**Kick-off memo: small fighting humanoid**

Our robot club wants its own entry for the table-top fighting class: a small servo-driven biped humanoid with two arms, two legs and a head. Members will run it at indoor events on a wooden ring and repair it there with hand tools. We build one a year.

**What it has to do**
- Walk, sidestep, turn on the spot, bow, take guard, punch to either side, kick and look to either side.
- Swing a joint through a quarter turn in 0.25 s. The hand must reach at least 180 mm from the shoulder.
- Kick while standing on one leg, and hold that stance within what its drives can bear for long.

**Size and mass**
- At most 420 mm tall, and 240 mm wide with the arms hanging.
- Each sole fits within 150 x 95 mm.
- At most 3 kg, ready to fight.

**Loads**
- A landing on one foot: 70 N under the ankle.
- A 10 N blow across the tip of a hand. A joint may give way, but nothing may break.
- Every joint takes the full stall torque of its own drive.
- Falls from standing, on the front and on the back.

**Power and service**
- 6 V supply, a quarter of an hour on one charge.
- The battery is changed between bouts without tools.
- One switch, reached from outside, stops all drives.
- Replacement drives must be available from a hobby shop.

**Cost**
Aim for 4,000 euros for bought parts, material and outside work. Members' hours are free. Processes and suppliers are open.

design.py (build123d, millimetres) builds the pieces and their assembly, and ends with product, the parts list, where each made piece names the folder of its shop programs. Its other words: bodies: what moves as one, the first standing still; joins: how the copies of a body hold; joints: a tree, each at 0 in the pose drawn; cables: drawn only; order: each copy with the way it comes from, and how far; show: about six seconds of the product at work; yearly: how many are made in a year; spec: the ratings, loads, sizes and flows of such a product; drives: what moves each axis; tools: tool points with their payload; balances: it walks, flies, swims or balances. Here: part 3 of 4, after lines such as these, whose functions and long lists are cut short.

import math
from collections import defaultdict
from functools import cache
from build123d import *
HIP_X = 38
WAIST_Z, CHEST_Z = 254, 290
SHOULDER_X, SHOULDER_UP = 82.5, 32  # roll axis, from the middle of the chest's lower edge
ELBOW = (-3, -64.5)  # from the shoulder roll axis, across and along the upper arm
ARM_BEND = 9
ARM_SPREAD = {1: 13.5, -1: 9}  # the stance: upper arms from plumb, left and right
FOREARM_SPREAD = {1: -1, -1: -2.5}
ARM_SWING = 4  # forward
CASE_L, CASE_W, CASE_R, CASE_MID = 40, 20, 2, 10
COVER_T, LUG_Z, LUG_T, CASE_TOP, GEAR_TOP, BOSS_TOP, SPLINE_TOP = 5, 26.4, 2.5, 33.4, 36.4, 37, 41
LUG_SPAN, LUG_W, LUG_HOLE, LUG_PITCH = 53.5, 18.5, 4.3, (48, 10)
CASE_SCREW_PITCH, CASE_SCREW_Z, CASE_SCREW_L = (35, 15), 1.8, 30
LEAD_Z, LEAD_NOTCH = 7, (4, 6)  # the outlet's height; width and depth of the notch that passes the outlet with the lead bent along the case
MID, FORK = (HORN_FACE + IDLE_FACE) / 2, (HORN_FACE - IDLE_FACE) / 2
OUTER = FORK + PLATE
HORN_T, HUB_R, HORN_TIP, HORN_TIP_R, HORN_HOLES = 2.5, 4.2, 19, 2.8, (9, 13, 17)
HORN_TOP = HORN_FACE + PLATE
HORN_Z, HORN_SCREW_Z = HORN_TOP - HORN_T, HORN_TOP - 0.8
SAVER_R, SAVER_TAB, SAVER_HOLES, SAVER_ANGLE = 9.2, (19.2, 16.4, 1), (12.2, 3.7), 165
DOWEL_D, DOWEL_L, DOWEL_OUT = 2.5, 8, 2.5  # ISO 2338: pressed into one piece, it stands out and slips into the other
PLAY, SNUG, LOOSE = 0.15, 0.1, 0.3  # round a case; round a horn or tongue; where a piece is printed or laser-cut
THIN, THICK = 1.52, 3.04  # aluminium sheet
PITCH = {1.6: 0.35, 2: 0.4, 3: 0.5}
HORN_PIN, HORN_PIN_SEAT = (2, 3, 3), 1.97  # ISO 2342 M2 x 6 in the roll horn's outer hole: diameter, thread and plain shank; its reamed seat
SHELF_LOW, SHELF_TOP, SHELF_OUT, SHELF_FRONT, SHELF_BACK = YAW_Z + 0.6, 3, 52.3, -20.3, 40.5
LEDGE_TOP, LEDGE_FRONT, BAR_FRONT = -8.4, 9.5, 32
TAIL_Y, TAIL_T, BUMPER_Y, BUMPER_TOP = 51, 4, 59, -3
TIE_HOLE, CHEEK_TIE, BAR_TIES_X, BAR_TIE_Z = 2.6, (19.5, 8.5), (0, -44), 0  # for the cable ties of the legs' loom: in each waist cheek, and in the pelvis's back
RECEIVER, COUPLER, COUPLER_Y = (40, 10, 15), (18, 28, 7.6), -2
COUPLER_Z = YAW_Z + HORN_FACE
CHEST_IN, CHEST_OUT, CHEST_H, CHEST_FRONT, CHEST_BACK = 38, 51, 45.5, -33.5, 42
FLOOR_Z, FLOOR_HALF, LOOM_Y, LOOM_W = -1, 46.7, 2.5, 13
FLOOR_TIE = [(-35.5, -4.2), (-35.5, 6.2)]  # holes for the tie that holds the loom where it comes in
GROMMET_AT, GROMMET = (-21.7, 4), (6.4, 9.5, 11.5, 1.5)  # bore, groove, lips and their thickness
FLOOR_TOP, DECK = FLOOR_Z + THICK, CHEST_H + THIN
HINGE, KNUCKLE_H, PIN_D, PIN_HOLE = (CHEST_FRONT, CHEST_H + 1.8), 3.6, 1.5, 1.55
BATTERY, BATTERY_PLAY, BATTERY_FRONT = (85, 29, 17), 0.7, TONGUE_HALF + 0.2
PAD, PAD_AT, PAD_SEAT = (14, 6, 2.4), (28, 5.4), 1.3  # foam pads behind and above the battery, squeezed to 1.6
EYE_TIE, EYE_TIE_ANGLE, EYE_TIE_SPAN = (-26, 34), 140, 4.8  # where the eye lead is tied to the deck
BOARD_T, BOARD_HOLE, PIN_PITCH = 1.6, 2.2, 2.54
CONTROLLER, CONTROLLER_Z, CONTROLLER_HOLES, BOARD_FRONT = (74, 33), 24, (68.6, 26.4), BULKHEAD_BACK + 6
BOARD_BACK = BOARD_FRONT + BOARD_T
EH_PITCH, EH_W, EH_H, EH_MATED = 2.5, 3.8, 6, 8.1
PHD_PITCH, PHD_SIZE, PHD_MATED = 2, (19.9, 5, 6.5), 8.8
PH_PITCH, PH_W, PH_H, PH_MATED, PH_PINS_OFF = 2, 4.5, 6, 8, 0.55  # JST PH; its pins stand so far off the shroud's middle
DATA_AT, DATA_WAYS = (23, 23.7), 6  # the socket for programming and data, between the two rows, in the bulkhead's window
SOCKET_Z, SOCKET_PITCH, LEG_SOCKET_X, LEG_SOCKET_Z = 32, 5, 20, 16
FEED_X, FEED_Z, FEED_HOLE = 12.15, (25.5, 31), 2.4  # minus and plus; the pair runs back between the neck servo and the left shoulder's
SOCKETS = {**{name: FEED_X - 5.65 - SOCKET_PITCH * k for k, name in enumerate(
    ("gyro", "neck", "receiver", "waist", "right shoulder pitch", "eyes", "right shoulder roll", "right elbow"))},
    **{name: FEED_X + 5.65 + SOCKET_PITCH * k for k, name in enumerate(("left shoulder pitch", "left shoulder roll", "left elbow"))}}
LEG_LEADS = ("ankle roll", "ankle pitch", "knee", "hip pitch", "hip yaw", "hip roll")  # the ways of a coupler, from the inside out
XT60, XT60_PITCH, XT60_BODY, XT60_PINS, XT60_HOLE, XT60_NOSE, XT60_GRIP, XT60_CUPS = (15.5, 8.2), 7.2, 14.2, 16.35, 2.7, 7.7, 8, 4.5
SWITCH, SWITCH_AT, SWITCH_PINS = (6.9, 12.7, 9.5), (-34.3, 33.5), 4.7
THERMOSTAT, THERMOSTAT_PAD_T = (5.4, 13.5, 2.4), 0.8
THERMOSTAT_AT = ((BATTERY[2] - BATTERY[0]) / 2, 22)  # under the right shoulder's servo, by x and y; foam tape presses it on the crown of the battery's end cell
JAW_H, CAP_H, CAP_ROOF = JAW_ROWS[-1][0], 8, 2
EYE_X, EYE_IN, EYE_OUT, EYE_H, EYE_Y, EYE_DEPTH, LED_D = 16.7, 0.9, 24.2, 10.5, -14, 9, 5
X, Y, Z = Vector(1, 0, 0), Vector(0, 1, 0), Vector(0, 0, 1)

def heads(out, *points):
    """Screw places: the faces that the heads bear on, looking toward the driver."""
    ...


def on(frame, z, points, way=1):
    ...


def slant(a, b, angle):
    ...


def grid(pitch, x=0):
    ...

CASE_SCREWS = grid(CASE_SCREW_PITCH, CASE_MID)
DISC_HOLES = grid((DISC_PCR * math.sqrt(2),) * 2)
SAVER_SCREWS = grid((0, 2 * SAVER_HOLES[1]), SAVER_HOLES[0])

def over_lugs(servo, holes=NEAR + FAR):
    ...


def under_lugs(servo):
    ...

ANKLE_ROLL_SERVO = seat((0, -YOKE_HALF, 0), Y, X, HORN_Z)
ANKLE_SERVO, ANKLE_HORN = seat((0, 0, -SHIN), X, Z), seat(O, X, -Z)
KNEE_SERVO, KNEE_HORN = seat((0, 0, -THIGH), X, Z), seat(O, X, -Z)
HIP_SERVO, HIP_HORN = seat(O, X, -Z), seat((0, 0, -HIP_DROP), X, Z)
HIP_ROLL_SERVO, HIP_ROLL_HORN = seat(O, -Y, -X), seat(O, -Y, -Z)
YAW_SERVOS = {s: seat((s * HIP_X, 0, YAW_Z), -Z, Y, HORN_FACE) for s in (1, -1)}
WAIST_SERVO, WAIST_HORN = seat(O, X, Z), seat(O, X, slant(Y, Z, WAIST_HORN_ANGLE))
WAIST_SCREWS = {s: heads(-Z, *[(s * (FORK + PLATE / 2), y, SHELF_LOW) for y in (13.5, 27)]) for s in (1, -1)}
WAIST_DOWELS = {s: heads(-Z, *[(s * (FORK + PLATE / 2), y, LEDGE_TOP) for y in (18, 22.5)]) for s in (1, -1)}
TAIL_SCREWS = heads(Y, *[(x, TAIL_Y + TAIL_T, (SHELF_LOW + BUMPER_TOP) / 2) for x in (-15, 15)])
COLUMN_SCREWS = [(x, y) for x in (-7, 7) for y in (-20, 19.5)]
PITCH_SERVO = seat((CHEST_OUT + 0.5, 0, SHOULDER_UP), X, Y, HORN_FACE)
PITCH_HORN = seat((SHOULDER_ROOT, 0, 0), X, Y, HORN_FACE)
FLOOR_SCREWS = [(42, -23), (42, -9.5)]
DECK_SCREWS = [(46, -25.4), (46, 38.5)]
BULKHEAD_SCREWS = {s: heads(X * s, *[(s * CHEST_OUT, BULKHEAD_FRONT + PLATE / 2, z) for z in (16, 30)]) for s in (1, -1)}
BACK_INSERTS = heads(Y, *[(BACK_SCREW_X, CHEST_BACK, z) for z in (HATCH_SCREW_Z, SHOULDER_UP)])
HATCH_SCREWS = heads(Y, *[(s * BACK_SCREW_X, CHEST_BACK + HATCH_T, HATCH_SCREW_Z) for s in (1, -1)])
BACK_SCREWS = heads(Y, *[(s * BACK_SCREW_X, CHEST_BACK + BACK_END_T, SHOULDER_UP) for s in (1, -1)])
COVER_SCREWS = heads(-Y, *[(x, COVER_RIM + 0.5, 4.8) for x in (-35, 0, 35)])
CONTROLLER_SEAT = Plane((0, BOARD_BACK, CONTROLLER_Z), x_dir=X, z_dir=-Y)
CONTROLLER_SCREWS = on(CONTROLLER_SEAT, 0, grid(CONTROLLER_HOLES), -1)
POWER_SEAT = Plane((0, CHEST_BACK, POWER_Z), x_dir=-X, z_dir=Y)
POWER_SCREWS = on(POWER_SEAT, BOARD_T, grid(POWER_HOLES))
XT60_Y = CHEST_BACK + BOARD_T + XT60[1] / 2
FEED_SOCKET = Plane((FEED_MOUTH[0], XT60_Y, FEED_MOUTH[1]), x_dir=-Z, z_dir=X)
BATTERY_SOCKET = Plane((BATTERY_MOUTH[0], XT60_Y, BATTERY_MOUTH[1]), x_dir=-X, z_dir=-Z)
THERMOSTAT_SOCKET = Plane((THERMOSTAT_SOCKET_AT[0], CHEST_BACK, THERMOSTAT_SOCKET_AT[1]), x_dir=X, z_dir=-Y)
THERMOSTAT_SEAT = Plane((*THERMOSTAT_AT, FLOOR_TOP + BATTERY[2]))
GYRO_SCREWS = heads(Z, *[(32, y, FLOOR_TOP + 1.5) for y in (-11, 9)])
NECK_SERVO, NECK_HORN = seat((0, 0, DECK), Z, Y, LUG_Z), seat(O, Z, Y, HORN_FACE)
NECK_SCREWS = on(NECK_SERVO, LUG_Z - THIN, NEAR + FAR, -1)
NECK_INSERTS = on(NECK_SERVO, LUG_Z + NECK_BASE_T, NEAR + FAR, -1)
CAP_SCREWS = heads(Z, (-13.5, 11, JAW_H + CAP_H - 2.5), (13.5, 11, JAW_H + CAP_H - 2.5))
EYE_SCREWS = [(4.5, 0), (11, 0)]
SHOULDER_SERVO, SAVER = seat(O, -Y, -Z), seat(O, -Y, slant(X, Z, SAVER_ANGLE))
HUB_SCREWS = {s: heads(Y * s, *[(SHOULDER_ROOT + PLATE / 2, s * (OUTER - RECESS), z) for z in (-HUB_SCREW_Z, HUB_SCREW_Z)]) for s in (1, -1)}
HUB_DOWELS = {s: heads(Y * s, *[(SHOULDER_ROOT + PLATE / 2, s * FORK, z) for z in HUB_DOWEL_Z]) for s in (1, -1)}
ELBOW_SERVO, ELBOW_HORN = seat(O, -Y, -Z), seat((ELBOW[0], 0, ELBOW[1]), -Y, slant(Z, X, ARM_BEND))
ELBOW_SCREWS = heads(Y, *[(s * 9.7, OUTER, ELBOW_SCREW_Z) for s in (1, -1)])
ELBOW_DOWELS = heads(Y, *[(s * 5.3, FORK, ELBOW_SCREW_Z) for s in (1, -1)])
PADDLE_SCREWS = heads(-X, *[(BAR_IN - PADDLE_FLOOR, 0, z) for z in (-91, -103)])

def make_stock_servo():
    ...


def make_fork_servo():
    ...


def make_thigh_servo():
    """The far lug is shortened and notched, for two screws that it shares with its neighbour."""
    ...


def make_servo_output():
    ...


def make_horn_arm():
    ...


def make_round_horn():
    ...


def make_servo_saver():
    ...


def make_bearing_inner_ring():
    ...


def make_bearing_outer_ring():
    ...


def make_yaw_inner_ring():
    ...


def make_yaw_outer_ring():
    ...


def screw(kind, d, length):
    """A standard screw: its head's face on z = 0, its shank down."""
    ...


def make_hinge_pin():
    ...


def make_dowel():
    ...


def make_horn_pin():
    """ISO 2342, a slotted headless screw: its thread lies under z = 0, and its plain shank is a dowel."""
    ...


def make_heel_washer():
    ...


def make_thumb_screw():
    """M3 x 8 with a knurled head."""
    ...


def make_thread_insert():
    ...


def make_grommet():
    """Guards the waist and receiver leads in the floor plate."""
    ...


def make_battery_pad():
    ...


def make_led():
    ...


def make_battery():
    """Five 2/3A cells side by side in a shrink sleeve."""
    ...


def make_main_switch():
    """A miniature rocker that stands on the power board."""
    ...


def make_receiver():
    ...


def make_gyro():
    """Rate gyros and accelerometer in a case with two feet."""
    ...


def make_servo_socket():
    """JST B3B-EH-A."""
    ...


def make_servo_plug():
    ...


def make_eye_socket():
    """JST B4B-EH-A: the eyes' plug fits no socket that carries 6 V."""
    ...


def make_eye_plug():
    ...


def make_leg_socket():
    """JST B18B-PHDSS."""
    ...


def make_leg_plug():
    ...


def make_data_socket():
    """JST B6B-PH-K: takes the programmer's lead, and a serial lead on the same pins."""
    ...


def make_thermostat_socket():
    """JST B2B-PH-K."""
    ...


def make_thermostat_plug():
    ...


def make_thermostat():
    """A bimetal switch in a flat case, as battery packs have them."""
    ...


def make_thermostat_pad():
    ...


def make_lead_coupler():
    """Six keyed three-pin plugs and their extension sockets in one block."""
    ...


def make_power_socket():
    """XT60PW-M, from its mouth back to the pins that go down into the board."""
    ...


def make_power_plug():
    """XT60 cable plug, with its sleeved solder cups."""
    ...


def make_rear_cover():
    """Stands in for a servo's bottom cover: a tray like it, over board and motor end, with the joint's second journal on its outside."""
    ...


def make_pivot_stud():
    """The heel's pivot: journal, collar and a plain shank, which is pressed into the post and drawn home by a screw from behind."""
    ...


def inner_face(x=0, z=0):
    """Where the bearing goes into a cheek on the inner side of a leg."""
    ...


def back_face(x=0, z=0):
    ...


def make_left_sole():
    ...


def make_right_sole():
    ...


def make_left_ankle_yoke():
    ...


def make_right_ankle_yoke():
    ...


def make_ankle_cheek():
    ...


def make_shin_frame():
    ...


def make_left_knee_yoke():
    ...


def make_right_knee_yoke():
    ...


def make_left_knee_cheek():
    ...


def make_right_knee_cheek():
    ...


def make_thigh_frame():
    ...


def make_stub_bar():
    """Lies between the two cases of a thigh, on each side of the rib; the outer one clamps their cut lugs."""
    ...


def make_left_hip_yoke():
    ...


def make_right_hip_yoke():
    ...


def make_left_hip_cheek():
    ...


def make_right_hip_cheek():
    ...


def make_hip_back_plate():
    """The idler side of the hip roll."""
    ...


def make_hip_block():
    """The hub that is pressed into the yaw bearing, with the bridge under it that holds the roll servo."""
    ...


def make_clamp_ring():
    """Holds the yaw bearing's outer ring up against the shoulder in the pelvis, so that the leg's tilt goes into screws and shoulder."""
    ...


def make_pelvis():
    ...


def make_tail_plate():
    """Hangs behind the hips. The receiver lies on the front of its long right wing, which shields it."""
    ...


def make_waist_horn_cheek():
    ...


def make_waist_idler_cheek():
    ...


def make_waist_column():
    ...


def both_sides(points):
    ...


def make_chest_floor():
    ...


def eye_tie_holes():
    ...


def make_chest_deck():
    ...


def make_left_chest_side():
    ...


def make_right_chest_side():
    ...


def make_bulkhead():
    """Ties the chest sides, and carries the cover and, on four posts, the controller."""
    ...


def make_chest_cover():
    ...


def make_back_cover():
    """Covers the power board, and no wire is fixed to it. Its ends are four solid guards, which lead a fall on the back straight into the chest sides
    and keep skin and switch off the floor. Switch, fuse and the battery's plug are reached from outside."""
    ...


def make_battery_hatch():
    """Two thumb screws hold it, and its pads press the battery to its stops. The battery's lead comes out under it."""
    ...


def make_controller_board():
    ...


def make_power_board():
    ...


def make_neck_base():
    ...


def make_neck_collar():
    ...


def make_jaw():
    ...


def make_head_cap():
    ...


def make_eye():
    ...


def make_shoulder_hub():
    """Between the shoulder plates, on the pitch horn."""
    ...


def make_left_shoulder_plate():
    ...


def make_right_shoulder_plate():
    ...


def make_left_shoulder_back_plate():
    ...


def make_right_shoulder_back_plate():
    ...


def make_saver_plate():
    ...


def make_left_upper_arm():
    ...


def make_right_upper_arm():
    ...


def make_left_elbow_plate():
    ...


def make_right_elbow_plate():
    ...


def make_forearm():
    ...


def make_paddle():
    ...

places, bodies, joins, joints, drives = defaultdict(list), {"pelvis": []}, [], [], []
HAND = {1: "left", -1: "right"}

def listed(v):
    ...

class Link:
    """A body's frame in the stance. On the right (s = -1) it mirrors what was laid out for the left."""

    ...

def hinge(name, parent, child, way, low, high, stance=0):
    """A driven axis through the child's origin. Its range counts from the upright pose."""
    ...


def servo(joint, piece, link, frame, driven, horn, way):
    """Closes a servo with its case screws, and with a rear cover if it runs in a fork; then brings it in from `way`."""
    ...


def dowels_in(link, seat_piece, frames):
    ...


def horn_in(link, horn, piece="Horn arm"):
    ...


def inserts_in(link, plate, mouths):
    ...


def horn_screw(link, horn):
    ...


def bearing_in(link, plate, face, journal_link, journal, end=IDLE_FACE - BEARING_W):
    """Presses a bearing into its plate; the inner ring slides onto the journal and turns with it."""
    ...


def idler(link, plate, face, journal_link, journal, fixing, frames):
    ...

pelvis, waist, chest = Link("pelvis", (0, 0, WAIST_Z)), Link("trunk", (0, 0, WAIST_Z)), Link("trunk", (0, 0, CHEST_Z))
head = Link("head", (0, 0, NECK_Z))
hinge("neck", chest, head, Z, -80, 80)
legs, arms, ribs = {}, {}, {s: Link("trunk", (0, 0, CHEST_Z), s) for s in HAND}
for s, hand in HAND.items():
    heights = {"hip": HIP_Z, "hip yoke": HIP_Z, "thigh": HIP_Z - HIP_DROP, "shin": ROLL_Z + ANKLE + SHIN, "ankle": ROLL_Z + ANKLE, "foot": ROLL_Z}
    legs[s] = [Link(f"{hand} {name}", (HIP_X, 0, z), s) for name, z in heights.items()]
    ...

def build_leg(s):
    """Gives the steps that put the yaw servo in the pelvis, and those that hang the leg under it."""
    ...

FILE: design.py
def build_arm(s):
    """Gives the steps that put the chest side on the floor plate, and those that hang the arm on it."""
    rib, (shoulder, upper, fore) = ribs[s], arms[s]
    pitch = hinge(f"{HAND[s]} shoulder pitch", rib, shoulder, -X, -90, 90, ARM_SWING)
    roll = hinge(f"{HAND[s]} shoulder roll", shoulder, upper, -Y, -10, 160, ARM_SPREAD[s])
    bend = hinge(f"{HAND[s]} elbow", upper, fore, -Y, -90, 90, FOREARM_SPREAD[s] - ARM_SPREAD[s] + ARM_BEND)
    frame = inserts_in(rib, rib.handed("chest side"), BACK_INSERTS)
    frame += servo(pitch, "Stock servo", rib, PITCH_SERVO, shoulder, PITCH_HORN, -X) + rib.screws("Lug screw", under_lugs(PITCH_SERVO))
    if s < 0:
        pad, thermostat = chest.put("Thermostat pad", Plane((*THERMOSTAT_AT, SHOULDER_UP - CASE_W / 2))), chest.put("Thermostat", THERMOSTAT_SEAT)
        joins.extend([[pad, drives[-1]["by"][0], "glue"], [thermostat, pad, "glue"]])
        frame += chest.step(pad, -Z, 25) + chest.step(thermostat, -Z, 25)
    first = rib.group(HAND[s] + " side", frame, Z) + rib.screws("Floor screw", on(Plane.XY, FLOOR_Z, FLOOR_SCREWS, -1))

    hand = fore.step(fore.put("Forearm", turned=True)) + fore.step(fore.put("Paddle", turned=True), -X) + fore.screws("Paddle screw", PADDLE_SCREWS)
    hand += servo(bend, "Fork servo", fore, ELBOW_SERVO, upper, ELBOW_HORN, -X) + fore.screws("Lug screw", over_lugs(ELBOW_SERVO))
    upper_arm = upper.handed("upper arm")
    arm = upper.step(upper_arm) + horn_in(upper, ELBOW_HORN) + dowels_in(upper, upper_arm, ELBOW_DOWELS)
    arm += servo(roll, "Fork servo", upper, SHOULDER_SERVO, shoulder, SAVER, -Y) + upper.screws("Lug screw", over_lugs(SHOULDER_SERVO))
    arm += fore.group("whole", hand, Y) + horn_screw(upper, ELBOW_HORN)
    arm += idler(upper, upper.handed("elbow plate"), back_face(*ELBOW), fore, ELBOW_SERVO, "Plate screw", ELBOW_SCREWS)

    hub = shoulder.put("Shoulder hub", turned=True)
    dowelled = shoulder.step(hub) + dowels_in(shoulder, hub, HUB_DOWELS[1]) + dowels_in(shoulder, hub, HUB_DOWELS[-1])
    last = shoulder.group("hub", dowelled + horn_in(shoulder, PITCH_HORN, "Round horn"), X) + horn_screw(shoulder, PITCH_HORN)
    clamp = SAVER.offset(HORN_Z + SAVER_TAB[2])
    plate = inserts_in(shoulder, shoulder.handed("shoulder plate"), on(SAVER, HORN_Z, SAVER_SCREWS))
    plate += shoulder.step(shoulder.put("Servo saver", SAVER), -Y) + shoulder.step(shoulder.put("Saver plate", clamp), -Y)
    last += shoulder.group("front plate", plate + shoulder.screws("Saver screw", on(clamp, THIN, SAVER_SCREWS)), -Y) + shoulder.screws("Plate screw", HUB_SCREWS[-1])
    last += upper.group("whole arm", arm, Y, 100) + horn_screw(shoulder, SAVER)
    return first, last + idler(shoulder, shoulder.handed("shoulder back plate"), back_face(), upper, SHOULDER_SERVO, "Plate screw", HUB_SCREWS[1])


def soldered(parts, board, way):
    joins.extend([part, board, "solder"] for part in parts)
    return chest.step(parts, way, 20)


def plug_into(socket, frame):
    """The plug of a socket; the springs of its contacts hold it in."""
    plug = chest.put(socket.rpartition(" ")[0] + " plug", frame)
    joins.append([plug, socket, "press"])
    return plug


def pad_on(piece, frame):
    pad = chest.put("Battery pad", frame)
    joins.append([pad, piece, "glue"])
    return chest.step(pad, frame.z_dir, 20)

def build_trunk(sides):
    """Column, chest and neck, with the two cheeks that go into the pelvis. Gives the steps, and the controller's sockets."""
    steps = waist.step(waist.put("Waist column")) + servo("waist", "Fork servo", waist, WAIST_SERVO, pelvis, WAIST_HORN, X) + waist.screws("Lug screw", over_lugs(WAIST_SERVO))
    steps += chest.step(chest.put("Chest floor"), Z) + chest.screws("Floor screw", on(Plane.XY, FLOOR_TOP, COLUMN_SCREWS))
    steps += chest.step(chest.put("Gyro", Plane((GYRO_SCREWS[0].origin + GYRO_SCREWS[1].origin) / 2 - Z * 1.5)), Z) + chest.screws("Gyro screw", GYRO_SCREWS)
    steps += chest.step(chest.put("Grommet", Plane((*GROMMET_AT, FLOOR_Z))), Z, 15)
    steps += sides

    controller = chest.put("Controller board", CONTROLLER_SEAT)
    frames = [("Eye socket" if name == "eyes" else "Servo socket", Plane((x, BOARD_FRONT, SOCKET_Z), x_dir=Z, z_dir=-Y)) for name, x in SOCKETS.items()]
    frames += [("Leg socket", Plane((s * LEG_SOCKET_X, BOARD_FRONT, LEG_SOCKET_Z), x_dir=X, z_dir=-Y)) for s in HAND]
    sockets = {chest.put(piece, frame): frame for piece, frame in frames}
    data = chest.put("Data socket", Plane((DATA_AT[0], BOARD_FRONT, DATA_AT[1]), x_dir=X, z_dir=-Y))
    board_steps = chest.step(controller) + soldered([*sockets, data], controller, -Y)
    wall = chest.step(chest.put("Bulkhead")) + chest.group("controller", board_steps, Y) + chest.screws("Board screw", CONTROLLER_SCREWS)
    steps += chest.group("bulkhead", wall, -Y) + chest.screws("Bulkhead screw", BULKHEAD_SCREWS[1]) + chest.screws("Bulkhead screw", BULKHEAD_SCREWS[-1])

    deck = chest.step(chest.put("Chest deck")) + servo("neck", "Stock servo", chest, NECK_SERVO, head, NECK_HORN, Z)
    deck += chest.step(chest.put("Neck base"), Z) + chest.group("collar", inserts_in(chest, chest.put("Neck collar"), NECK_INSERTS), Z)
    deck += chest.screws("Lug screw", NECK_SCREWS) + pad_on(drives[-1]["by"][0], Plane((0, 21, DECK - LUG_Z), x_dir=X, z_dir=-Z))
    steps += chest.group("deck", deck, Z) + chest.screws("Deck screw", on(Plane.XY, DECK, both_sides(DECK_SCREWS)))

    cheek = pelvis.put("Waist horn cheek")
    steps += pelvis.group("horn cheek", pelvis.step(cheek) + horn_in(pelvis, WAIST_HORN) + dowels_in(pelvis, cheek, WAIST_DOWELS[1]), X) + horn_screw(pelvis, WAIST_HORN)
    cheek = pelvis.put("Waist idler cheek")
    steps += pelvis.group("idler cheek", pelvis.step(cheek) + bearing_in(pelvis, cheek, inner_face(), waist, WAIST_SERVO) + dowels_in(pelvis, cheek, WAIST_DOWELS[-1]), -X)
    return waist.group("whole", steps, Z) + pelvis.screws("Plate screw", WAIST_SCREWS[1] + WAIST_SCREWS[-1]), sockets


def build_head():
    top = JAW_H + CAP_H
    steps = head.group("jaw", head.step(head.put("Jaw")) + horn_in(head, NECK_HORN, "Round horn"), Z) + horn_screw(head, NECK_HORN)
    cap = head.step(head.put("Head cap"))
    for s in HAND:
        eye = head.put("Eye", Plane((0, EYE_Y, top), x_dir=X * s))
        led = head.put("LED", Plane((s * EYE_X, EYE_Y + EYE_DEPTH / 2 + 1, top + EYE_H / 2), x_dir=X, z_dir=-Y))
        joins.append([led, eye, "glue"])
        cap += head.step(eye, Z) + head.screws("Board screw", heads(-Z, *[(s * x, EYE_Y, top - CAP_ROOF) for x, _ in EYE_SCREWS])) + head.step(led, Y)
    return steps + head.group("cap", cap, Z) + head.screws("Cap screw", CAP_SCREWS)


RECEIVER_AT = (-45, TAIL_Y - RECEIVER[1] / 2, -34)


def close_up(sockets):
    """Tail plate and receiver, power board, battery, all the plugs, and the covers."""
    tail, receiver = pelvis.put("Tail plate"), pelvis.put("Receiver", Plane(RECEIVER_AT))
    joins.append([receiver, tail, "glue"])  # double-sided tape
    steps = pelvis.group("tail", pelvis.step(tail) + pelvis.step(receiver, -Y), Y) + pelvis.screws("Lug screw", TAIL_SCREWS)

    power, feed, supply = chest.put("Power board", POWER_SEAT), chest.put("Power socket", FEED_SOCKET), chest.put("Power socket", BATTERY_SOCKET)
    switch = chest.put("Main switch", Plane((SWITCH_AT[0], CHEST_BACK + BOARD_T, SWITCH_AT[1]), x_dir=Z, z_dir=Y))
    sensor = chest.put("Thermostat socket", THERMOSTAT_SOCKET)
    fitted = chest.step(power) + soldered([feed, supply, switch], power, Y) + soldered([sensor], power, -Y)
    fitted += chest.step(plug_into(sensor, THERMOSTAT_SOCKET), -Y, 20)  # its lead is long enough to be plugged with the board held off
    steps += chest.group("power board", fitted, Y) + chest.screws("Board screw", POWER_SCREWS)
    steps += [{"put": [plug_into(feed, FEED_SOCKET)], "path": [[XT60_NOSE + 1, 0, 0], [0, 30, 0]]}]
    steps += chest.step(chest.put("Back cover"), Y) + chest.screws("Deck screw", BACK_SCREWS)

    steps += chest.step(chest.put("Battery", Plane((0, BATTERY_FRONT + BATTERY[1] / 2, FLOOR_TOP))), Y)
    hatch = chest.put("Battery hatch")
    padded = chest.step(hatch)
    for x, z in both_sides([PAD_AT]):
        padded += pad_on(hatch, Plane((x, CHEST_BACK + PAD_SEAT, z), x_dir=X, z_dir=-Y))
    steps += chest.group("hatch", padded, Y) + chest.screws("Thumb screw", HATCH_SCREWS)

    steps += chest.step([plug_into(*socket) for socket in sockets.items()], -Y, 30)
    steps += chest.step(chest.put("Chest cover"), -Y)
    pin = chest.put("Hinge pin", Plane((-12, *HINGE), z_dir=X))
    joins.append([pin, "Bulkhead-1", "glue"])
    steps += chest.step(pin, X, 28) + chest.screws("Cover screw", COVER_SCREWS)
    return steps + [{"put": [plug_into(supply, BATTERY_SOCKET)], "path": [[0, 0, -XT60_NOSE - 0.3], [0, 30, 0]]}]


order = pelvis.step(pelvis.put("Pelvis"))
(left_yaw, left_leg), (right_yaw, right_leg) = build_leg(1), build_leg(-1)
(left_side, left_arm), (right_side, right_arm) = build_arm(1), build_arm(-1)
trunk, controller_sockets = build_trunk(left_side + right_side)
order += left_yaw + right_yaw + trunk + left_leg + right_leg + left_arm + right_arm + build_head() + close_up(controller_sockets)

SCREWS = {"Lug screw": ("ISO7045", 3, 10), "Plate screw": ("ISO7045", 3, 12), "Saver screw": ("ISO7045", 3, 6), "Heel screw": ("ISO7045", 3, 6),
          "Board screw": ("ISO7045", 2, 6), "Horn screw": ("ISO7380", 3, 6), "Deck screw": ("ISO7380", 3, 8), "Paddle screw": ("ISO10642", 2, 8),
          "Cheek screw": ("ISO10642", 3, 12), "Floor screw": ("ISO10642", 3, 10), "Bulkhead screw": ("ISO10642", 3, 20),
          "Horn tie screw": ("ISO10642", 2, 6), "Long tie screw": ("ISO10642", 2, 25), "Stub screw": ("ISO4762", 1.6, 6), "Long stub screw": ("ISO4762", 1.6, 10),
          "Gyro screw": ("ISO7045", 2, 4), "Cover screw": ("ISO4762", 1.6, 8), "Cap screw": ("TAPPING", 2.2, 13),
          "Button screw": ("ISO7380", 3, 12), "Ring screw": ("ISO10642", 2, 6)}

# ================================================================ wiring
# Servo rail, 6 V. Plugs, wires, MOSFETs and copper bear all twenty servos at stall, 18 x 2 A + 2 x 4 A = 44 A; the pack's own 0.06 ohm lets 31 A flow, and it is rated 25 A:
#   five NiMH cells -> 2.5 mm2 lead -> XT60 on the robot's back, which is pulled by hand and takes the charger -> power board: one 20 A blade fuse, two MOSFETs
#   -> XT60 -> 2.5 mm2 feed pair -> the controller's two inner planes, with 16 V polymer capacitors and a suppressor diode.
# Gates, 0.3 mA: the MOSFETs conduct only through three things in series, each of which cuts every drive: the main switch, which is also the stop; the thermostat
#   on the pack (60 C, by its two-core lead), for a long jam; and a supervisor that opens under 4 V, for a short. They bring the rail up softly, in about 1.5 ms.
# Branches: on the controller each servo has a resetting fuse of 2.5 A, for its thin lead and 3 A contacts, and 1 kilohm in its pulse line.
#   The hip rolls could draw 4 A for long, so their fuses are of 1.85 A, and open at 3.7 A.
# Logic: 3.3 V, 0.1 A, from the controller's regulator, for the microcontroller, the pilot lamp and the two eye LEDs (eye leads).
# Each servo has its own driver and potentiometer, and no brake. It takes 6 V and its pulse by its twisted three-core lead: those of the trunk and the arms
#   from their own sockets (SOCKETS), those of the legs through a coupler, black extension leads and one 18-pin plug for each coupler (leg_way).
# Receiver and gyro take 6 V from their sockets, behind resetting fuses of 0.5 A, and answer on the two serial inputs.
# Programs, servo zeros and gaits are loaded through the data socket, with the chest cover swung up and everything plugged.
cables = []
WIRE = {"black": "#161416 plastic", "red": "#a8231c plastic", "yellow": "#d9b44a plastic", "white": "#e8e4e0 plastic", "blue": "#23447e plastic"}
CORE_D, TWIST = 1.1, 7  # of a servo lead; degrees a millimetre
LEAD_D, LEAD_BEND = 2.3, 3.5  # over three twisted cores; the tightest bend of a core
POWER_D, POWER_BEND = 3.5, 11  # silicone wire, 2.5 mm2
CONDUIT_D = 9


def via(link, *points):
    """Points of a cable's way that move with a link: (x, y, z) in its frame, then the heading if that is set."""
    return [(link.body, link.point(p[:3]), link.way(p[3]) if p[3:] else None) for p in points]


def outlet(link, frame):
    """Where the lead leaves a servo."""
    return via(link, (*frame.from_local_coords((CASE_MID - CASE_L / 2 - 1.5, 0, LEAD_Z)), -frame.x_dir))


def heading_at(way, k):
    _, point, heading = way[k]
    before, after = point - way[max(k - 1, 0)][1], way[min(k + 1, len(way) - 1)][1] - point
    return (heading or (before / before.length**2 + after / after.length**2 if 0 < k < len(way) - 1 else before + after)).normalized()


def cable(way, d, colour="black"):
    cables.append({"d": d, "finish": WIRE[colour], "through": [[body, listed(point), listed(heading_at(way, k))] for k, (body, point, _) in enumerate(way)]})


def beside(way, a, b, across=Z):
    """The same way, shifted by a and b across itself, for the leads of a bundle."""
    shifted = []
    for k, (body, point, _) in enumerate(way):
        heading = heading_at(way, k)
        across = (across - heading * across.dot(heading)).normalized()
        shifted.append((body, point + across * a + heading.cross(across) * b, heading))
    return shifted


def backward(way):
    return [(body, point, -heading if heading else None) for body, point, heading in reversed(way)]


def twisted(way, ends=([], [], []), colours=("black", "red", "yellow")):
    """Ground, supply and signal round the line through these points. In a coupler they part to its three pins, and at a board each has its own end."""
    for pin, colour, end in zip((-1, 0, 1), colours, ends):
        strand, across, phase = [], heading_at(way, 0).cross(Vector(0.6, 0.7, 0.4)).normalized(), 120 * pin
        for k, (body, point, _) in enumerate(way):
            before, heading = heading_at(way, max(k - 1, 0)), heading_at(way, k)
            across -= (before + heading) * across.dot(heading) / (1 + before.dot(heading))  # turns with the way
            phase += TWIST * min((point - way[max(k - 1, 0)][1]).length, 25)
            parted = any((point - mouth).length < 0.01 for mouth in COUPLER_WAYS)
            aside = Z * pin * PIN_PITCH if parted else slant(across, heading.cross(across), phase) * 0.62 * CORE_D
            strand.append((body, point + aside, heading))
        cable(strand + end, CORE_D, colour)


def cable_tie(way, k, d, tail):
    """A strap round the way's point k, its cut end toward `tail`."""
    (body, middle, _), heading = way[k], heading_at(way, k)
    out = (tail - heading * tail.dot(heading)).normalized()
    ring = [(body, middle + slant(out, heading.cross(out), a) * (d / 2 + 0.6), slant(out, heading.cross(out), a + 90)) for a in range(0, 360, 60)]
    cable(ring + [(body, middle + out * (d / 2 + 1.8), out), (body, middle + out * (d / 2 + 6), out)], 1.2)


def tie_through(link, *points):
    """A cable tie that is threaded through a piece, and closes on its first point."""
    cable(via(link, *points, points[0]), 1.2)


def over_board(name, z, aside):
    """A core's end: over the controller's top edge, down in front of it, and back into its plug."""
    x, y, top = SOCKETS[name], BOARD_FRONT - EH_MATED, CONTROLLER_Z + CONTROLLER[1] / 2 + 1.3
    down = [(x + aside, y - LEAD_BEND, level_z, -Z) for level_z in sorted({top - LEAD_BEND, min(z + LEAD_BEND, top - LEAD_BEND)}, reverse=True)]
    return via(chest, (x + aside, BOARD_FRONT - 2.5, top, -Y), (x + aside, y, top, -Y), *down, (x, y, z, Y))


def socket(name):
    """Ground is the top pin, and the signal the lowest."""
    return [over_board(name, SOCKET_Z - pin * EH_PITCH, aside) for pin, aside in ((-1, 0), (0, 1.2), (1, -1.2))]


def behind_board(name):
    """The last of a way that climbs between the controller and the servos."""
    return via(chest, (SOCKETS[name], BOARD_BACK + 3.3, 37.5, Z), (SOCKETS[name], BOARD_BACK - 0.7, 42.2, -Y))


def leg_way(s, k):
    """Way k of the coupler on side s: its servo, and x and z of its middle pin in the 18-pin socket. The ankles' leads come from the other leg."""
    return f"{HAND[-s if k < 2 else s]} {LEG_LEADS[k]}", s * LEG_SOCKET_X + (k % 3 - 1) * 3 * PHD_PITCH, LEG_SOCKET_Z + (0.5 - k // 3) * PHD_PITCH


def under_board(s, k):
    """The ends of a leg lead's cores: under the controller's lower edge, up in front of it, and back into the plug; the signal is nearest the right."""
    (_, x, z), y, outer = leg_way(s, k), BOARD_FRONT - PHD_MATED, 1.2 * (k < 3)
    low, r = CONTROLLER_Z - CONTROLLER[1] / 2 - 1.1 - outer, LEAD_BEND + outer
    return [via(chest, *[(x - pin * PHD_PITCH, *p) for p in ((BOARD_FRONT, low, -Y), (y + 1, low, -Y), (y - r, z - r, Z), (y, z, Y))]) for pin in (-1, 0, 1)]


def port(s, k, end):
    """Way k of a leg coupler, from the inside out; leads come in at the front (end = -1), meet their mates in the middle and go on from the back."""
    return s * (HIP_X + (k - 2.5) * 2.8), COUPLER_Y + end * COUPLER[1] / 2, COUPLER_Z + COUPLER[2] / 2


hips = {s: Link("pelvis", (0, 0, WAIST_Z), s) for s in HAND}
COUPLER_WAYS = [pelvis.point(port(s, k, end)) for s in HAND for k in range(len(LEG_LEADS)) for end in (-1, 0, 1)]


def into_coupler(s, lead):
    k = LEG_LEADS.index(lead)
    return via(hips[s], (*port(1, k, -1), Y), (*port(1, k, 0), Y))


def over_pelvis(s, lead):
    """From under the waist cheek, up behind it and forward to the coupler."""
    k = LEG_LEADS.index(lead)
    x, y, z = port(1, k, -1)
    lane, high = 22 + 2.4 * (k // 2), 22.5 + 2.6 * (k % 2)
    return via(hips[s], (15.7, 26, -3), (16.3, 26, 12), (lane - 1, 17, high), (lane, 2, high + 1), (lane, y + 2, z - 4.5 + k % 2),
               ((x + lane) / 2 - 0.5, y - 6.5 - 0.7 * k, z - 3.5)) + into_coupler(s, lead)


def under_cheek(s):
    return via(hips[s], (17, -11, -14.5), (16.7, 1, -17.6), (16, 13, -16))


def service_loop(s):
    """Hangs behind the hips, and pays out what the conduit draws when the legs part."""
    return via(hips[s], (12, 23, -20), (4, 27.5, -33), (2.5, 29, -44), (8.5, 31.5, -50), (14.5, 34, -44), (14, 30, -22))


CONDUITS = {  # from each knee, across, up to the other side of the waist
    1: via(legs[1][3], (-23.5, -30, -10.5)) + via(legs[1][2], (-29, -42, -58), (-29, -52, -35.5), (-31.5, -57, -16))
    + via(pelvis, (-3.5, -57, -82.5), (-10, -53, -63), (-17.5, -45, -41), (-20, -27, -13, slant(Z, Y, 45))),
    -1: via(legs[-1][3], (-21, -29.5, -7)) + via(legs[-1][2], (-22, -37, -51.5), (-30.5, -43, -40), (-42.5, -46, -28))
    + via(pelvis, (4.5, -47, -80.5), (10.5, -46, -63), (17.5, -43, -41), (19.5, -27, -13, slant(Z, Y, 45))),
}
# The legs' extension leads turn inward as they leave their couplers, well short of the yaw servos' rear edges, on which the chest closes when it leans back.
# They are tied down to the waist cheeks and along the pelvis's back. From there they go as one loom round the right side, in a loop for the waist
# that stays outside the chest and under the shoulder's sweep, into the chest, where they are tied to the floor
CHEEK_EDGE, OFF_CHEEK = slant(Y, Z, -40), slant(Y, Z, 50)  # down the back of a waist cheek, and square to that
BAR_LOOM = (37.5, SHELF_TOP + 1.6 * LEAD_D)  # the loom's middle on the pelvis's back, by y and z
ALONG_BAR = {1: via(pelvis, (21, 33.8, 8.3), (11, *BAR_LOOM, -X), (BAR_TIES_X[0], *BAR_LOOM, -X)), -1: via(pelvis, (-26.5, 35.3, 7.5, slant(-X, Y, 45)), (-33, *BAR_LOOM, -X))}
OFF_BAR = via(pelvis, (BAR_TIES_X[1], *BAR_LOOM, -X), (-55, 41, 10.5, slant(-X, slant(Y, Z, 55), 55)))
LOOM = via(chest, (-59, 48, -3), (-59.5, 45, 10), (-59, 33, 11), (-58.5, 23, 1), (-58, 12.5, -5), (-51.5, LOOM_Y + 1, -3), (-45, LOOM_Y, 5), (-36, LOOM_Y - 1.5, 9.3, slant(X, Y, -15)))


def by_cheek(x, off):
    """A point in the plane of a waist cheek's tie, so far from its hole."""
    return Vector(x, *CHEEK_TIE) + OFF_CHEEK * off


def down_cheek(s):
    """The middle of six extension leads, from behind their coupler to the tie on the waist cheek."""
    return via(hips[s], (27.5, port(1, 0, 1)[1] + LEAD_BEND + LEAD_D, COUPLER_Z + 2.6, slant(-X, -Z, 12)), (23.7, 20.3, 20.3), (*by_cheek(23.4, 8.6), CHEEK_EDGE))


for s, hand in HAND.items():
    hip, yoke, thigh, shin, ankle, foot = legs[s]
    cable(CONDUITS[s], CONDUIT_D)
    for k, tail in ((0, -X * s), (1, X), (5, -X)):
        cable_tie(CONDUITS[s], k, CONDUIT_D, tail)
    sleeve = via(shin, (-31, -18.5, -52), (-23.5, -21.5, -41))
    cable(sleeve, 6.5)
    up_shin = sleeve + via(shin, (-16.4, -22, -32, Z), (-16.4, -22, -20.5)) + CONDUITS[s] + under_cheek(-s) + service_loop(-s)
    instep = outlet(foot, ANKLE_ROLL_SERVO) + via(foot, (-17.5, -44, 5), (-16.5, -36, 18))
    cable_tie(instep, 1, LEAD_D, -X * s)
    twisted(instep + via(shin, (-27, -25, -68), (-34, -20.5, -60)) + beside(up_shin, -1.2, 0, Y) + over_pelvis(-s, "ankle roll"))
    twisted(outlet(shin, ANKLE_SERVO) + via(shin, (-11.4, -5, -81), (-11.4, -12, -76), (-12, -15, -67), (-16.5, -19, -61), (-24, -20, -60.3), (-30.5, -18.5, -57.5))
            + beside(up_shin, 1.2, 0, Y) + over_pelvis(-s, "ankle pitch"))
    twisted(outlet(thigh, KNEE_SERVO) + via(thigh, (-11.4, 6, -81), (-11.2, 12.5, -73), (-11, 12.5, -28), (-12, 17.5, -16), (-13, 28, -15))
            + via(hips[s], (24, 42, -105), (22, 56, -95), (13, 51, -75), (3.5, 36.5, -58), (3, 36.5, -38), (9, 30, -22)) + over_pelvis(s, "knee"))
    twisted(outlet(thigh, HIP_SERVO) + via(thigh, (-11.4, 6, 16.5), (-11.4, 12.5, 9), (-13, 13, -6), (-20, 12.5, -13), (-27, 2, -15.5), (-29, -12, -14), (-29, -24, -7))
            + via(hips[s], (8, -31, -70), (12, -32, -48), (14.5, -28, -26)) + under_cheek(s) + over_pelvis(s, "hip pitch"))
    twisted(outlet(pelvis, YAW_SERVOS[s]) + via(hips[s], (39, -19, 16), (40.5, -25, 20.5), (42.2, -22, 26)) + into_coupler(s, "hip yaw"))
    twisted(outlet(hip, HIP_ROLL_SERVO) + via(hip, (20, 10.5, 4), (25, 5.5, 15)) + via(hips[s], (63, 6, -3), (58, -2, 10), (55.5, -14, 19), (52.5, -22.5, 22), (46.5, -23, 25)) + into_coupler(s, "hip roll"))

    tie_through(hips[s], (*by_cheek(FORK + 0.5, 0.6), X), (*by_cheek(OUTER - 0.5, 0.6), X), (*by_cheek(26.8, 6), OFF_CHEEK), (*by_cheek(26.6, 10.5), OFF_CHEEK), (*by_cheek(23.7, 12.6), -X),
                (*by_cheek(20.3, 9.5), -OFF_CHEEK - X * 0.4), (*by_cheek(FORK - 0.8, 3), -OFF_CHEEK))
    for k in range(len(LEG_LEADS)):
        row, lane = LEAD_D * (k // 2 - 1), LEAD_D * (k % 2 + s - 0.5)
        pin_x, high = leg_way(s, k)[1], 6.3 + LEAD_D * (k // 3)
        if s > 0:  # inside the chest those of the left leg cross over those of the right
            inside = via(chest, (-18, row - 4, 10.5 + lane), (-3, row - 6.5, 9.5 + lane), (pin_x - 6.5, row - 7.9, high + 0.7, X), (pin_x, row - 13, high - 1, -Y))
        else:
            inside = via(chest, (pin_x - 4.5, row - 1.5, high + 1, slant(X, Y, -20)), (pin_x, row - 8, high, -Y))
        start = via(pelvis, (*port(s, k, 0), Y), (*port(s, k, 1), Y)) + beside(down_cheek(s), row, lane - s * LEAD_D, Y)
        loom = beside(ALONG_BAR[s] + OFF_BAR, row, lane) + backward(beside(backward(LOOM), row, -lane, Y))
        twisted(start + loom + inside, under_board(s, k), ["black"] * 3)

    shoulder, upper, fore = arms[s]
    arch = via(ribs[s], (30, -4, 55), (40, 7, 56.5), (48.5, 20, 54.5))
    cable(arch, 5)
    behind = via(shoulder, (-17, 21, 17.5), (-14, 32, 15), (-13, 41, 3), (-19, 47, -5), (-26, 45, 4)) + via(ribs[s], (54, 34, 47)) + arch[::-1]  # a loop for the pitch
    roll, bend = (via(chest, (SOCKETS[f"{hand} {name}"], -14.5, 49), (SOCKETS[f"{hand} {name}"], -17.3, 44)) for name in ("shoulder roll", "elbow"))
    twisted(outlet(upper, SHOULDER_SERVO) + via(upper, (-4, 11.4, 16.5)) + via(shoulder, (-13, 13, 16)) + beside(behind, 1.2, 0) + roll, socket(f"{hand} shoulder roll"))
    twisted(outlet(fore, ELBOW_SERVO) + via(upper, (2.3, 10.6, -48.7), (7.5, 9.8, -49.5), (11.5, 11, -54), (10.5, 15, -57), (6, 16.8, -53), (0, 16, -41, Z),
                                            (-4, 15, -34), (-10.5, 13, -30.5), (-12.2, 11.4, -24), (-12.5, 11.4, -14))
            + via(shoulder, (-18, 10, 2), (-19, 13, 13)) + beside(behind, -1.2, 0) + bend, socket(f"{hand} elbow"))

for x, wall, lanes in zip(BAR_TIES_X, (BAR_FRONT, CASE_MID + LUG_SPAN / 2 + 0.5 + PLAY), (2, 4)):
    z, top, rear = BAR_TIE_Z + 0.6, BAR_LOOM[1] + 1.5 * LEAD_D + 0.7, BAR_LOOM[0] + 2 * LEAD_D + 0.7
    fore = rear - lanes * LEAD_D - 1.4
    tie_through(pelvis, (x, wall + 0.5, z, Y), (x, SHELF_BACK - 0.5, z, Y), (x, rear, SHELF_TOP + 1, Z), (x, rear, top - 2, Z), (x, rear - 2, top, -Y), (x, fore + 2, top, -Y),
                (x, min(fore, wall - 1.2), SHELF_TOP + 0.5, -Z))
(x, fore), (_, rear) = FLOOR_TIE
tie_through(chest, (x, fore, FLOOR_Z, Z), (x, fore + 0.7, 12.5, Z), (x, (fore + rear) / 2, 14.7, Y), (x, rear - 0.7, 12.5, -Z), (x, rear, FLOOR_Z, -Z), (x, (fore + rear) / 2, FLOOR_Z - 1.3, -Y))

twisted(outlet(ribs[1], PITCH_SERVO) + via(chest, (20, -15.2, 36.5, Z)) + behind_board("left shoulder pitch")[1:], socket("left shoulder pitch"))
twisted(outlet(ribs[-1], PITCH_SERVO) + via(chest, (-21.5, -15, 27.5, -Z), (-17.5, -14.8, 23, X), (-13.5, -14.6, 27.5, Z)) + behind_board("right shoulder pitch"),
        socket("right shoulder pitch"))
twisted(outlet(chest, NECK_SERVO) + via(chest, (0.6, -15.2, 32, Z)) + behind_board("neck"), socket("neck"))
twisted(outlet(waist, WAIST_SERVO) + via(waist, (-14.3, 2, -15), (-16.3, 7, -13.6), (-16.3, 12, -10.5), (-15.6, 15, -3), (-16, 15, 14), (-20, 11.5, 26))
        + via(chest, (GROMMET_AT[0] - 1.2, GROMMET_AT[1], 0, Z), (-22.5, 5, 12), (-17, 1, 18), (-10, -8.5, 18.3), (SOCKETS["waist"], -14.6, 24, Z)) + behind_board("waist"), socket("waist"))
twisted(via(pelvis, (RECEIVER_AT[0] + RECEIVER[0] / 2, *RECEIVER_AT[1:], X), (-10, 46, -32), (1, 46, -22), (2, 46.5, -5), (-4, 47, 9), (-16, 34, 16))
        + via(waist, (-17.5, 20, 25), (-19.5, 8, 28)) + via(chest, (GROMMET_AT[0] + 1.2, GROMMET_AT[1], 0, Z), (-19.5, 5.5, 11), (-13, 3, 17.5), (-5, -8.5, 18.3), (SOCKETS["receiver"], -14.6, 24, Z))
        + behind_board("receiver"), socket("receiver"))
twisted(via(chest, (27, 2, FLOOR_TOP + 3.5, -X), (20, 2, 9), (14, 0, 16), (8, -8.5, 18.3), (SOCKETS["gyro"], -14.6, 24, Z)) + behind_board("gyro"), socket("gyro"))
cable(via(pelvis, (RECEIVER_AT[0] + RECEIVER[0] / 2, RECEIVER_AT[1] + 3, RECEIVER_AT[2] - 4, X), (-4, 49, -35), (6, 49, -22), (7, 48, 1), (15.5, 34, 16))
      + via(chest, (15.5, 16, -5), (15.5, -12, -4), (20, -22, -4.2), (32, -24, -3.2), (39, -22, -1.4)), 0.8, "blue")  # the receiver's aerial, strung under the chest

# The eye leads go in a sleeve, tied inside the jaw and to the deck. Between the two ties it stands in a loop behind the head, for the neck's whole turn
NECK_LOOP = (via(head, *[(0, y, JAW_H - 2.8, Y) for y in (10, 12.3, 21)]) + via(chest, (7, 33, 72), (13, 46, 74), (5, 56, 71), (-8, 56, 64), (-18, 46, 54))
             + via(chest, (*EYE_TIE, DECK + 1.5, slant(X, Y, EYE_TIE_ANGLE + 90)), (-38, 20, 48.6), (-42, 7, 48.6), (-34, -5, 48.6), (-25, -10, 49)))
cable(NECK_LOOP, 2.8)
cable_tie(NECK_LOOP, 1, 2.8, X)
near, far = eye_tie_holes()
tie_through(chest, (*near, Z), (*EYE_TIE, DECK + 3.5, far - near), (*far, -Z), (*EYE_TIE, CHEST_H - 1.3, near - far))
for k, (s, lead) in enumerate(grid((2, PIN_PITCH))):  # each LED has two pins of the plug
    in_head = via(head, (s * (EYE_X + lead), EYE_Y + EYE_DEPTH / 2 + 5, JAW_H + CAP_H + EYE_H / 2, Y), (s * 11, lead + 1, 28.5), (s * 4.5, lead, 30), (s * 0.4, lead, 25, -Z),
                  (s * 0.6, lead + 1, 16))
    aside = 0.85 * (k - 1.5)
    cable(in_head + beside(NECK_LOOP, s * 0.45, lead / 3, X) + via(chest, (SOCKETS["eyes"] + aside - 2, -16, 45.5))
          + over_board("eyes", SOCKET_Z + (k - 1.5) * EH_PITCH, aside), 0.8, "white")

for pole in (1, -1):  # the thermostat's lead, with a loop behind the shoulder's servo
    (x, y), z = THERMOSTAT_AT, THERMOSTAT_SEAT.origin.Z + THERMOSTAT[2] / 2
    loop = via(chest, (x, y + THERMOSTAT[1] / 2, z, Y), (x - 1, 34.5, 23), (x - 1, 36, 31), (x + 3, 36, 39), (x + 12, 35.5, 35), (x + 18, 34, 29), (-FEED_X, 28, 31), (-FEED_X, 26, 38))
    pin = THERMOSTAT_SOCKET.from_local_coords((pole * PH_PITCH / 2, -PH_PINS_OFF, PH_MATED))
    cable(beside(loop, 0.5 * pole, 0, X) + via(chest, (*pin, Y)), 0.8, "white")

for pole, colour, z in ((-1, "black", FEED_Z[0]), (1, "red", FEED_Z[1])):
    cups = [frame.from_local_coords((-pole * XT60_PITCH / 2, 0, XT60_GRIP + XT60_CUPS)) for frame in (FEED_SOCKET, BATTERY_SOCKET)]
    cable(via(chest, (FEED_X, BOARD_BACK, z, Y), (FEED_X, 20, z, Y), (FEED_X, XT60_Y - POWER_BEND, z, Y), (*cups[0], -X)), POWER_D, colour)
    x, y, low = cups[1].X - POWER_BEND, XT60_Y + 1.8 * (1 + pole), cups[1].Z - POWER_BEND
    cable(via(chest, (*cups[1], -Z), (x, y, low, -X), (2.5 - 2.5 * pole, y, low + 1, -X), (-10.5 - 2.5 * pole, BATTERY_FRONT + BATTERY[1], 5, slant(-X, -Y, 68 + 12 * pole))), POWER_D, colour)


def copies(piece, shape=None):
    shape = shape or screw(*SCREWS[piece])
    return [place * shape for place in places[piece]]


if __name__ == "__main__":
    assembly = Compound(children=[
        *copies("Left sole", make_left_sole()),  # Left sole
        *copies("Right sole", make_right_sole()),  # Right sole
        *copies("Left ankle yoke", make_left_ankle_yoke()),  # Left ankle yoke
        *copies("Right ankle yoke", make_right_ankle_yoke()),  # Right ankle yoke
        *copies("Ankle cheek", make_ankle_cheek()),  # Ankle cheek
        *copies("Shin frame", make_shin_frame()),  # Shin frame
        *copies("Left knee yoke", make_left_knee_yoke()),  # Left knee yoke
        *copies("Right knee yoke", make_right_knee_yoke()),  # Right knee yoke
        *copies("Left knee cheek", make_left_knee_cheek()),  # Left knee cheek
        *copies("Right knee cheek", make_right_knee_cheek()),  # Right knee cheek
        *copies("Thigh frame", make_thigh_frame()),  # Thigh frame
        *copies("Left hip yoke", make_left_hip_yoke()),  # Left hip yoke
        *copies("Right hip yoke", make_right_hip_yoke()),  # Right hip yoke
        *copies("Left hip cheek", make_left_hip_cheek()),  # Left hip cheek
        *copies("Right hip cheek", make_right_hip_cheek()),  # Right hip cheek
        *copies("Hip back plate", make_hip_back_plate()),  # Hip back plate
        *copies("Hip block", make_hip_block()),  # Hip block
        *copies("Pelvis", make_pelvis()),  # Pelvis
        *copies("Tail plate", make_tail_plate()),  # Tail plate
        *copies("Waist horn cheek", make_waist_horn_cheek()),  # Waist horn cheek
        *copies("Waist idler cheek", make_waist_idler_cheek()),  # Waist idler cheek
        *copies("Waist column", make_waist_column()),  # Waist column
        *copies("Left chest side", make_left_chest_side()),  # Left chest side
        *copies("Right chest side", make_right_chest_side()),  # Right chest side
        *copies("Bulkhead", make_bulkhead()),  # Bulkhead
        *copies("Chest cover", make_chest_cover()),  # Chest cover
        *copies("Back cover", make_back_cover()),  # Back cover
        *copies("Battery hatch", make_battery_hatch()),  # Battery hatch
        *copies("Shoulder hub", make_shoulder_hub()),  # Shoulder hub
        *copies("Left shoulder plate", make_left_shoulder_plate()),  # Left shoulder plate
        *copies("Right shoulder plate", make_right_shoulder_plate()),  # Right shoulder plate
        *copies("Left shoulder back plate", make_left_shoulder_back_plate()),  # Left shoulder back plate
        *copies("Right shoulder back plate", make_right_shoulder_back_plate()),  # Right shoulder back plate
        *copies("Left upper arm", make_left_upper_arm()),  # Left upper arm
        *copies("Right upper arm", make_right_upper_arm()),  # Right upper arm
        *copies("Left elbow plate", make_left_elbow_plate()),  # Left elbow plate
        *copies("Right elbow plate", make_right_elbow_plate()),  # Right elbow plate
        *copies("Forearm", make_forearm()),  # Forearm
        *copies("Paddle", make_paddle()),  # Paddle
        *copies("Neck base", make_neck_base()),  # Neck base
        *copies("Neck collar", make_neck_collar()),  # Neck collar
        *copies("Head cap", make_head_cap()),  # Head cap
        *copies("Jaw", make_jaw()),  # Jaw
        *copies("Eye", make_eye()),  # Eye
        *copies("Rear cover", make_rear_cover()),  # Rear cover
        *copies("Stub bar", make_stub_bar()),  # Stub bar
        *copies("Pivot stud", make_pivot_stud()),  # Pivot stud
        *copies("Chest floor", make_chest_floor()),  # Chest floor
        *copies("Chest deck", make_chest_deck()),  # Chest deck
        *copies("Saver plate", make_saver_plate()),  # Saver plate

        *copies("Clamp ring", make_clamp_ring()),  # Clamp ring
        *copies("Controller board", make_controller_board()),  # Controller board
        *copies("Power board", make_power_board()),  # Power board
        *copies("Stock servo", make_stock_servo()),  # Stock servo
        *copies("Fork servo", make_fork_servo()),  # Fork servo
        *copies("Hip servo", make_fork_servo()),  # Hip servo
        *copies("Thigh servo", make_thigh_servo()),  # Thigh servo
        *copies("Servo output", make_servo_output()),  # Servo output
        *copies("Hip output", make_servo_output()),  # Hip output
        *copies("Horn arm", make_horn_arm()),  # Horn arm
        *copies("Round horn", make_round_horn()),  # Round horn
        *copies("Servo saver", make_servo_saver()),  # Servo saver
        *copies("LED", make_led()),  # LED
        *copies("Battery", make_battery()),  # Battery
        *copies("Main switch", make_main_switch()),  # Main switch
        *copies("Receiver", make_receiver()),  # Receiver
        *copies("Gyro", make_gyro()),  # Gyro
        *copies("Servo socket", make_servo_socket()),  # Servo socket
        *copies("Servo plug", make_servo_plug()),  # Servo plug
        *copies("Eye socket", make_eye_socket()),  # Eye socket
        *copies("Eye plug", make_eye_plug()),  # Eye plug
        *copies("Leg socket", make_leg_socket()),  # Leg socket
        *copies("Leg plug", make_leg_plug()),  # Leg plug
        *copies("Data socket", make_data_socket()),  # Data socket
        *copies("Thermostat", make_thermostat()),  # Thermostat
        *copies("Thermostat pad", make_thermostat_pad()),  # Thermostat pad
        *copies("Thermostat socket", make_thermostat_socket()),  # Thermostat socket
        *copies("Thermostat plug", make_thermostat_plug()),  # Thermostat plug
        *copies("Lead coupler", make_lead_coupler()),  # Lead coupler
        *copies("Power socket", make_power_socket()),  # Power socket
        *copies("Power plug", make_power_plug()),  # Power plug
        *copies("Bearing outer ring", make_bearing_outer_ring()),  # Bearing outer ring
        *copies("Bearing inner ring", make_bearing_inner_ring()),  # Bearing inner ring
        *copies("Yaw outer ring", make_yaw_outer_ring()),  # Yaw outer ring
        *copies("Yaw inner ring", make_yaw_inner_ring()),  # Yaw inner ring
        *copies("Hinge pin", make_hinge_pin()),  # Hinge pin
        *copies("Dowel", make_dowel()),  # Dowel
        *copies("Horn pin", make_horn_pin()),  # Horn pin
        *copies("Heel washer", make_heel_washer()),  # Heel washer
        *copies("Thumb screw", make_thumb_screw()),  # Thumb screw
        *copies("Thread insert", make_thread_insert()),  # Thread insert
        *copies("Grommet", make_grommet()),  # Grommet
        *copies("Battery pad", make_battery_pad()),  # Battery pad
        *copies("Gyro screw"),  # Gyro screw
        *copies("Lug screw"),  # Lug screw
        *copies("Plate screw"),  # Plate screw
        *copies("Saver screw"),  # Saver screw
        *copies("Case screw", screw("ISO7045", 2, CASE_SCREW_L)),  # Case screw
        *copies("Board screw"),  # Board screw
        *copies("Horn screw"),  # Horn screw
        *copies("Deck screw"),  # Deck screw
        *copies("Paddle screw"),  # Paddle screw
        *copies("Cheek screw"),  # Cheek screw
        *copies("Floor screw"),  # Floor screw
        *copies("Bulkhead screw"),  # Bulkhead screw
        *copies("Horn tie screw"),  # Horn tie screw
        *copies("Long tie screw"),  # Long tie screw
        *copies("Stub screw"),  # Stub screw
        *copies("Long stub screw"),  # Long stub screw
        *copies("Heel screw"),  # Heel screw
        *copies("Cover screw"),  # Cover screw
        *copies("Cap screw"),  # Cap screw
        *copies("Button screw"),  # Button screw
        *copies("Ring screw"),  # Ring screw
    ])

IVORY, BLACK, WHITE = "#dfd2a0 plastic", "#1b1a1c plastic", "#e8e4e0 plastic"
SERVO = "Hitec HS-5945MG digital servo 6 V 1.3 N m"
STRONG_SERVO = "Hitec HS-7955TG digital servo 6 V 2.35 N m"  # of the hip rolls; its bottom cover comes off too
MILLED = ["Left sole", "Right sole", "Left ankle yoke", "Right ankle yoke", "Ankle cheek", "Shin frame", "Left knee yoke", "Right knee yoke",
          "Left knee cheek", "Right knee cheek", "Thigh frame", "Left hip yoke", "Right hip yoke", "Left hip cheek", "Right hip cheek",
          "Hip back plate", "Pelvis", "Tail plate", "Waist horn cheek", "Waist idler cheek", "Waist column", "Left chest side",
          "Right chest side", "Bulkhead", "Chest cover", "Back cover", "Battery hatch", "Shoulder hub", "Left shoulder plate", "Right shoulder plate",
          "Left shoulder back plate", "Right shoulder back plate", "Left upper arm", "Right upper arm", "Left elbow plate", "Right elbow plate",
          "Forearm", "Paddle"]


def made(piece, material, finish):
    return {piece: {"folder": piece.lower().replace(" ", "_"), "material": material, "finish": finish}}


def bought(piece, name, finish, material, grams, *threads):
    return {piece: {"bought": name, "finish": finish, "material": material, "grams": grams, **({"threads": list(threads)} if threads else {})}}


def thread(d, x, y, z0, z1, male=False):
    return {"male": male, "d": d, "pitch": PITCH[d], "from": [x, y, z0], "to": [x, y, z1]}


def case_threads(z):
    return [thread(2, x, y, z, CASE_TOP) for x, y in CASE_SCREWS]


pieces = {}
for entry in (
    *[made(piece, "ABS", IVORY) for piece in MILLED + ["Stub bar"]],
    *[made(piece, "ABS", BLACK) for piece in ("Hip block", "Neck base", "Neck collar")], made("Head cap", "ABS", "#e4ddd2 plastic"),
    made("Jaw", "PA12", "#5a555e plastic"), made("Eye", "acrylic", "clear"),
    made("Rear cover", "acetal (POM)", "#ece6e2 plastic"), made("Pivot stud", "stainless steel 303", "stainless steel"),
    *[made(piece, "aluminium 5052-H32", "#1b1a1c anodised aluminium") for piece in ("Chest floor", "Chest deck", "Saver plate")],
    made("Clamp ring", "aluminium 5052-H32", "anodised aluminium"),
    made("Controller board", "FR4", "black"), made("Power board", "FR4", "green"),
    # All three are one stock servo: by hand the builder takes off bottom covers, cuts the thighs' facing lugs, lengthens leads and crimps on the keyed plugs
    bought("Stock servo", SERVO, BLACK, "PA6-GF30", 53, *case_threads(CASE_SCREW_Z)),
    *[bought(piece, SERVO, BLACK, "PA6-GF30", 50, *case_threads(COVER_T)) for piece in ("Fork servo", "Thigh servo")],
    bought("Hip servo", STRONG_SERVO, BLACK, "PA6-GF30", 60, *case_threads(COVER_T)),
    *[bought(piece, name, "steel", "steel", 2, thread(3, 0, 0, SPLINE_TOP, SPLINE_TOP - 7)) for piece, name in (("Servo output", SERVO), ("Hip output", STRONG_SERVO))],
    bought("Horn arm", "aluminium servo horn arm, 24 teeth", "#2c4a8c anodised aluminium", "aluminium", 1.3, *[thread(2, r, 0, HORN_Z, HORN_TOP) for r in HORN_HOLES]),
    bought("Round horn", "aluminium round servo horn 19 mm, 24 teeth", "aluminium", "aluminium", 2, *[thread(2, x, y, HORN_Z, HORN_TOP) for x, y in DISC_HOLES]),
    bought("Servo saver", "high-torque servo saver horn, 24 teeth", BLACK, "PA6", 3),
    bought("LED", "LED 5", "#ff3c5a plastic", "epoxy", 0.3),
    bought("Battery", "high-rate NiMH battery pack 5 x 2/3A 6 V 1500 mAh, 25 A, 40 A in bursts", "#2f8f4e plastic", "steel", 115),
    bought("Main switch", "miniature rocker switch for a circuit board 3 A 28 V", BLACK, "PA6", 3),
    bought("Receiver", "radio receiver with serial output 6 V 0.1 W", "#23447e plastic", "ABS", 9),
    bought("Gyro", "gyro and accelerometer sensor unit with serial output 6 V 0.1 W", BLACK, "ABS", 4),
    bought("Servo socket", "keyed 3-pin socket JST B3B-EH-A 3 A", WHITE, "PA6", 0.2), bought("Servo plug", "keyed 3-pin plug JST EHR-3 3 A", WHITE, "PA6", 0.2),
    bought("Eye socket", "keyed 4-pin socket JST B4B-EH-A 3 A", WHITE, "PA6", 0.3), bought("Eye plug", "keyed 4-pin plug JST EHR-4 3 A", WHITE, "PA6", 0.3),
    bought("Leg socket", "keyed 18-pin socket JST B18B-PHDSS 3 A a pin", WHITE, "PA6", 0.8), bought("Leg plug", "keyed 18-pin plug JST PHDR-18VS 3 A a pin", WHITE, "PA6", 1),
    bought("Data socket", "keyed 6-pin socket JST B6B-PH-K 2 A", WHITE, "PA6", 0.3),
    bought("Thermostat socket", "keyed 2-pin socket JST B2B-PH-K 2 A", WHITE, "PA6", 0.1), bought("Thermostat plug", "keyed 2-pin plug JST PHR-2 2 A", WHITE, "PA6", 0.1),
    bought("Thermostat", "bimetal battery thermostat TB02, opens at 60 C, 2 A 24 V", WHITE, "PBT-GF30", 0.6),
    bought("Thermostat pad", "double-sided foam tape 13.5 x 5.4 x 0.8", "black foam", "foam", 0.02),
    bought("Horn pin", "slotted headless screw with shank ISO 2342 M2 x 6", "stainless steel", "stainless steel", 0.1, thread(2, 0, 0, 0, -HORN_PIN[1], True)),
    bought("Lead coupler", "six-way coupler for 3-pin servo plugs 3 A each", BLACK, "PA6", 3),
    bought("Case screw", f"long pan head screw M2 x {CASE_SCREW_L}, cross recess", "stainless steel", "stainless steel", 0.7, thread(2, 0, 0, 0, -CASE_SCREW_L, True)),
    bought("Power socket", "keyed socket XT60PW-M 45 A, 60 A in bursts", "#e3b60f plastic", "PA6", 4), bought("Power plug", "keyed plug XT60 60 A", "#e3b60f plastic", "PA6", 3.5),
    *[bought(f"Bearing {ring} ring", "ball bearing MR128ZZ 8 x 12 x 3.5", "steel", "steel", grams) for ring, grams in (("outer", 0.7), ("inner", 0.4))],
    *[bought(f"Yaw {ring} ring", "thin-section ball bearing 6705ZZ 25 x 32 x 4", "steel", "steel", grams) for ring, grams in (("outer", 4), ("inner", 3))],
    bought("Thumb screw", "knurled thumb screw M3 x 8, head 8 x 6", "stainless steel", "stainless steel", 2.7, thread(3, 0, 0, 0, -8, True)),
    bought("Grommet", "rubber push-in grommet 6.4 x 9.5 for a 3 mm panel", "black rubber", "rubber", 0.4),
    bought("Battery pad", "self-adhesive foam pad 14 x 6 x 2.4", "black foam", "foam", 0.1),
):
    pieces.update(entry)
pieces.update({"Dowel": {"bought": f"ISO2338 {DOWEL_D}x{DOWEL_L}"}, "Heel washer": {"bought": "ISO7089 M3"}, "Thread insert": {"bought": "INSERT M3x3"},
               "Hinge pin": {"bought": "ISO2338 1.5x24", "finish": "blackened steel"}})
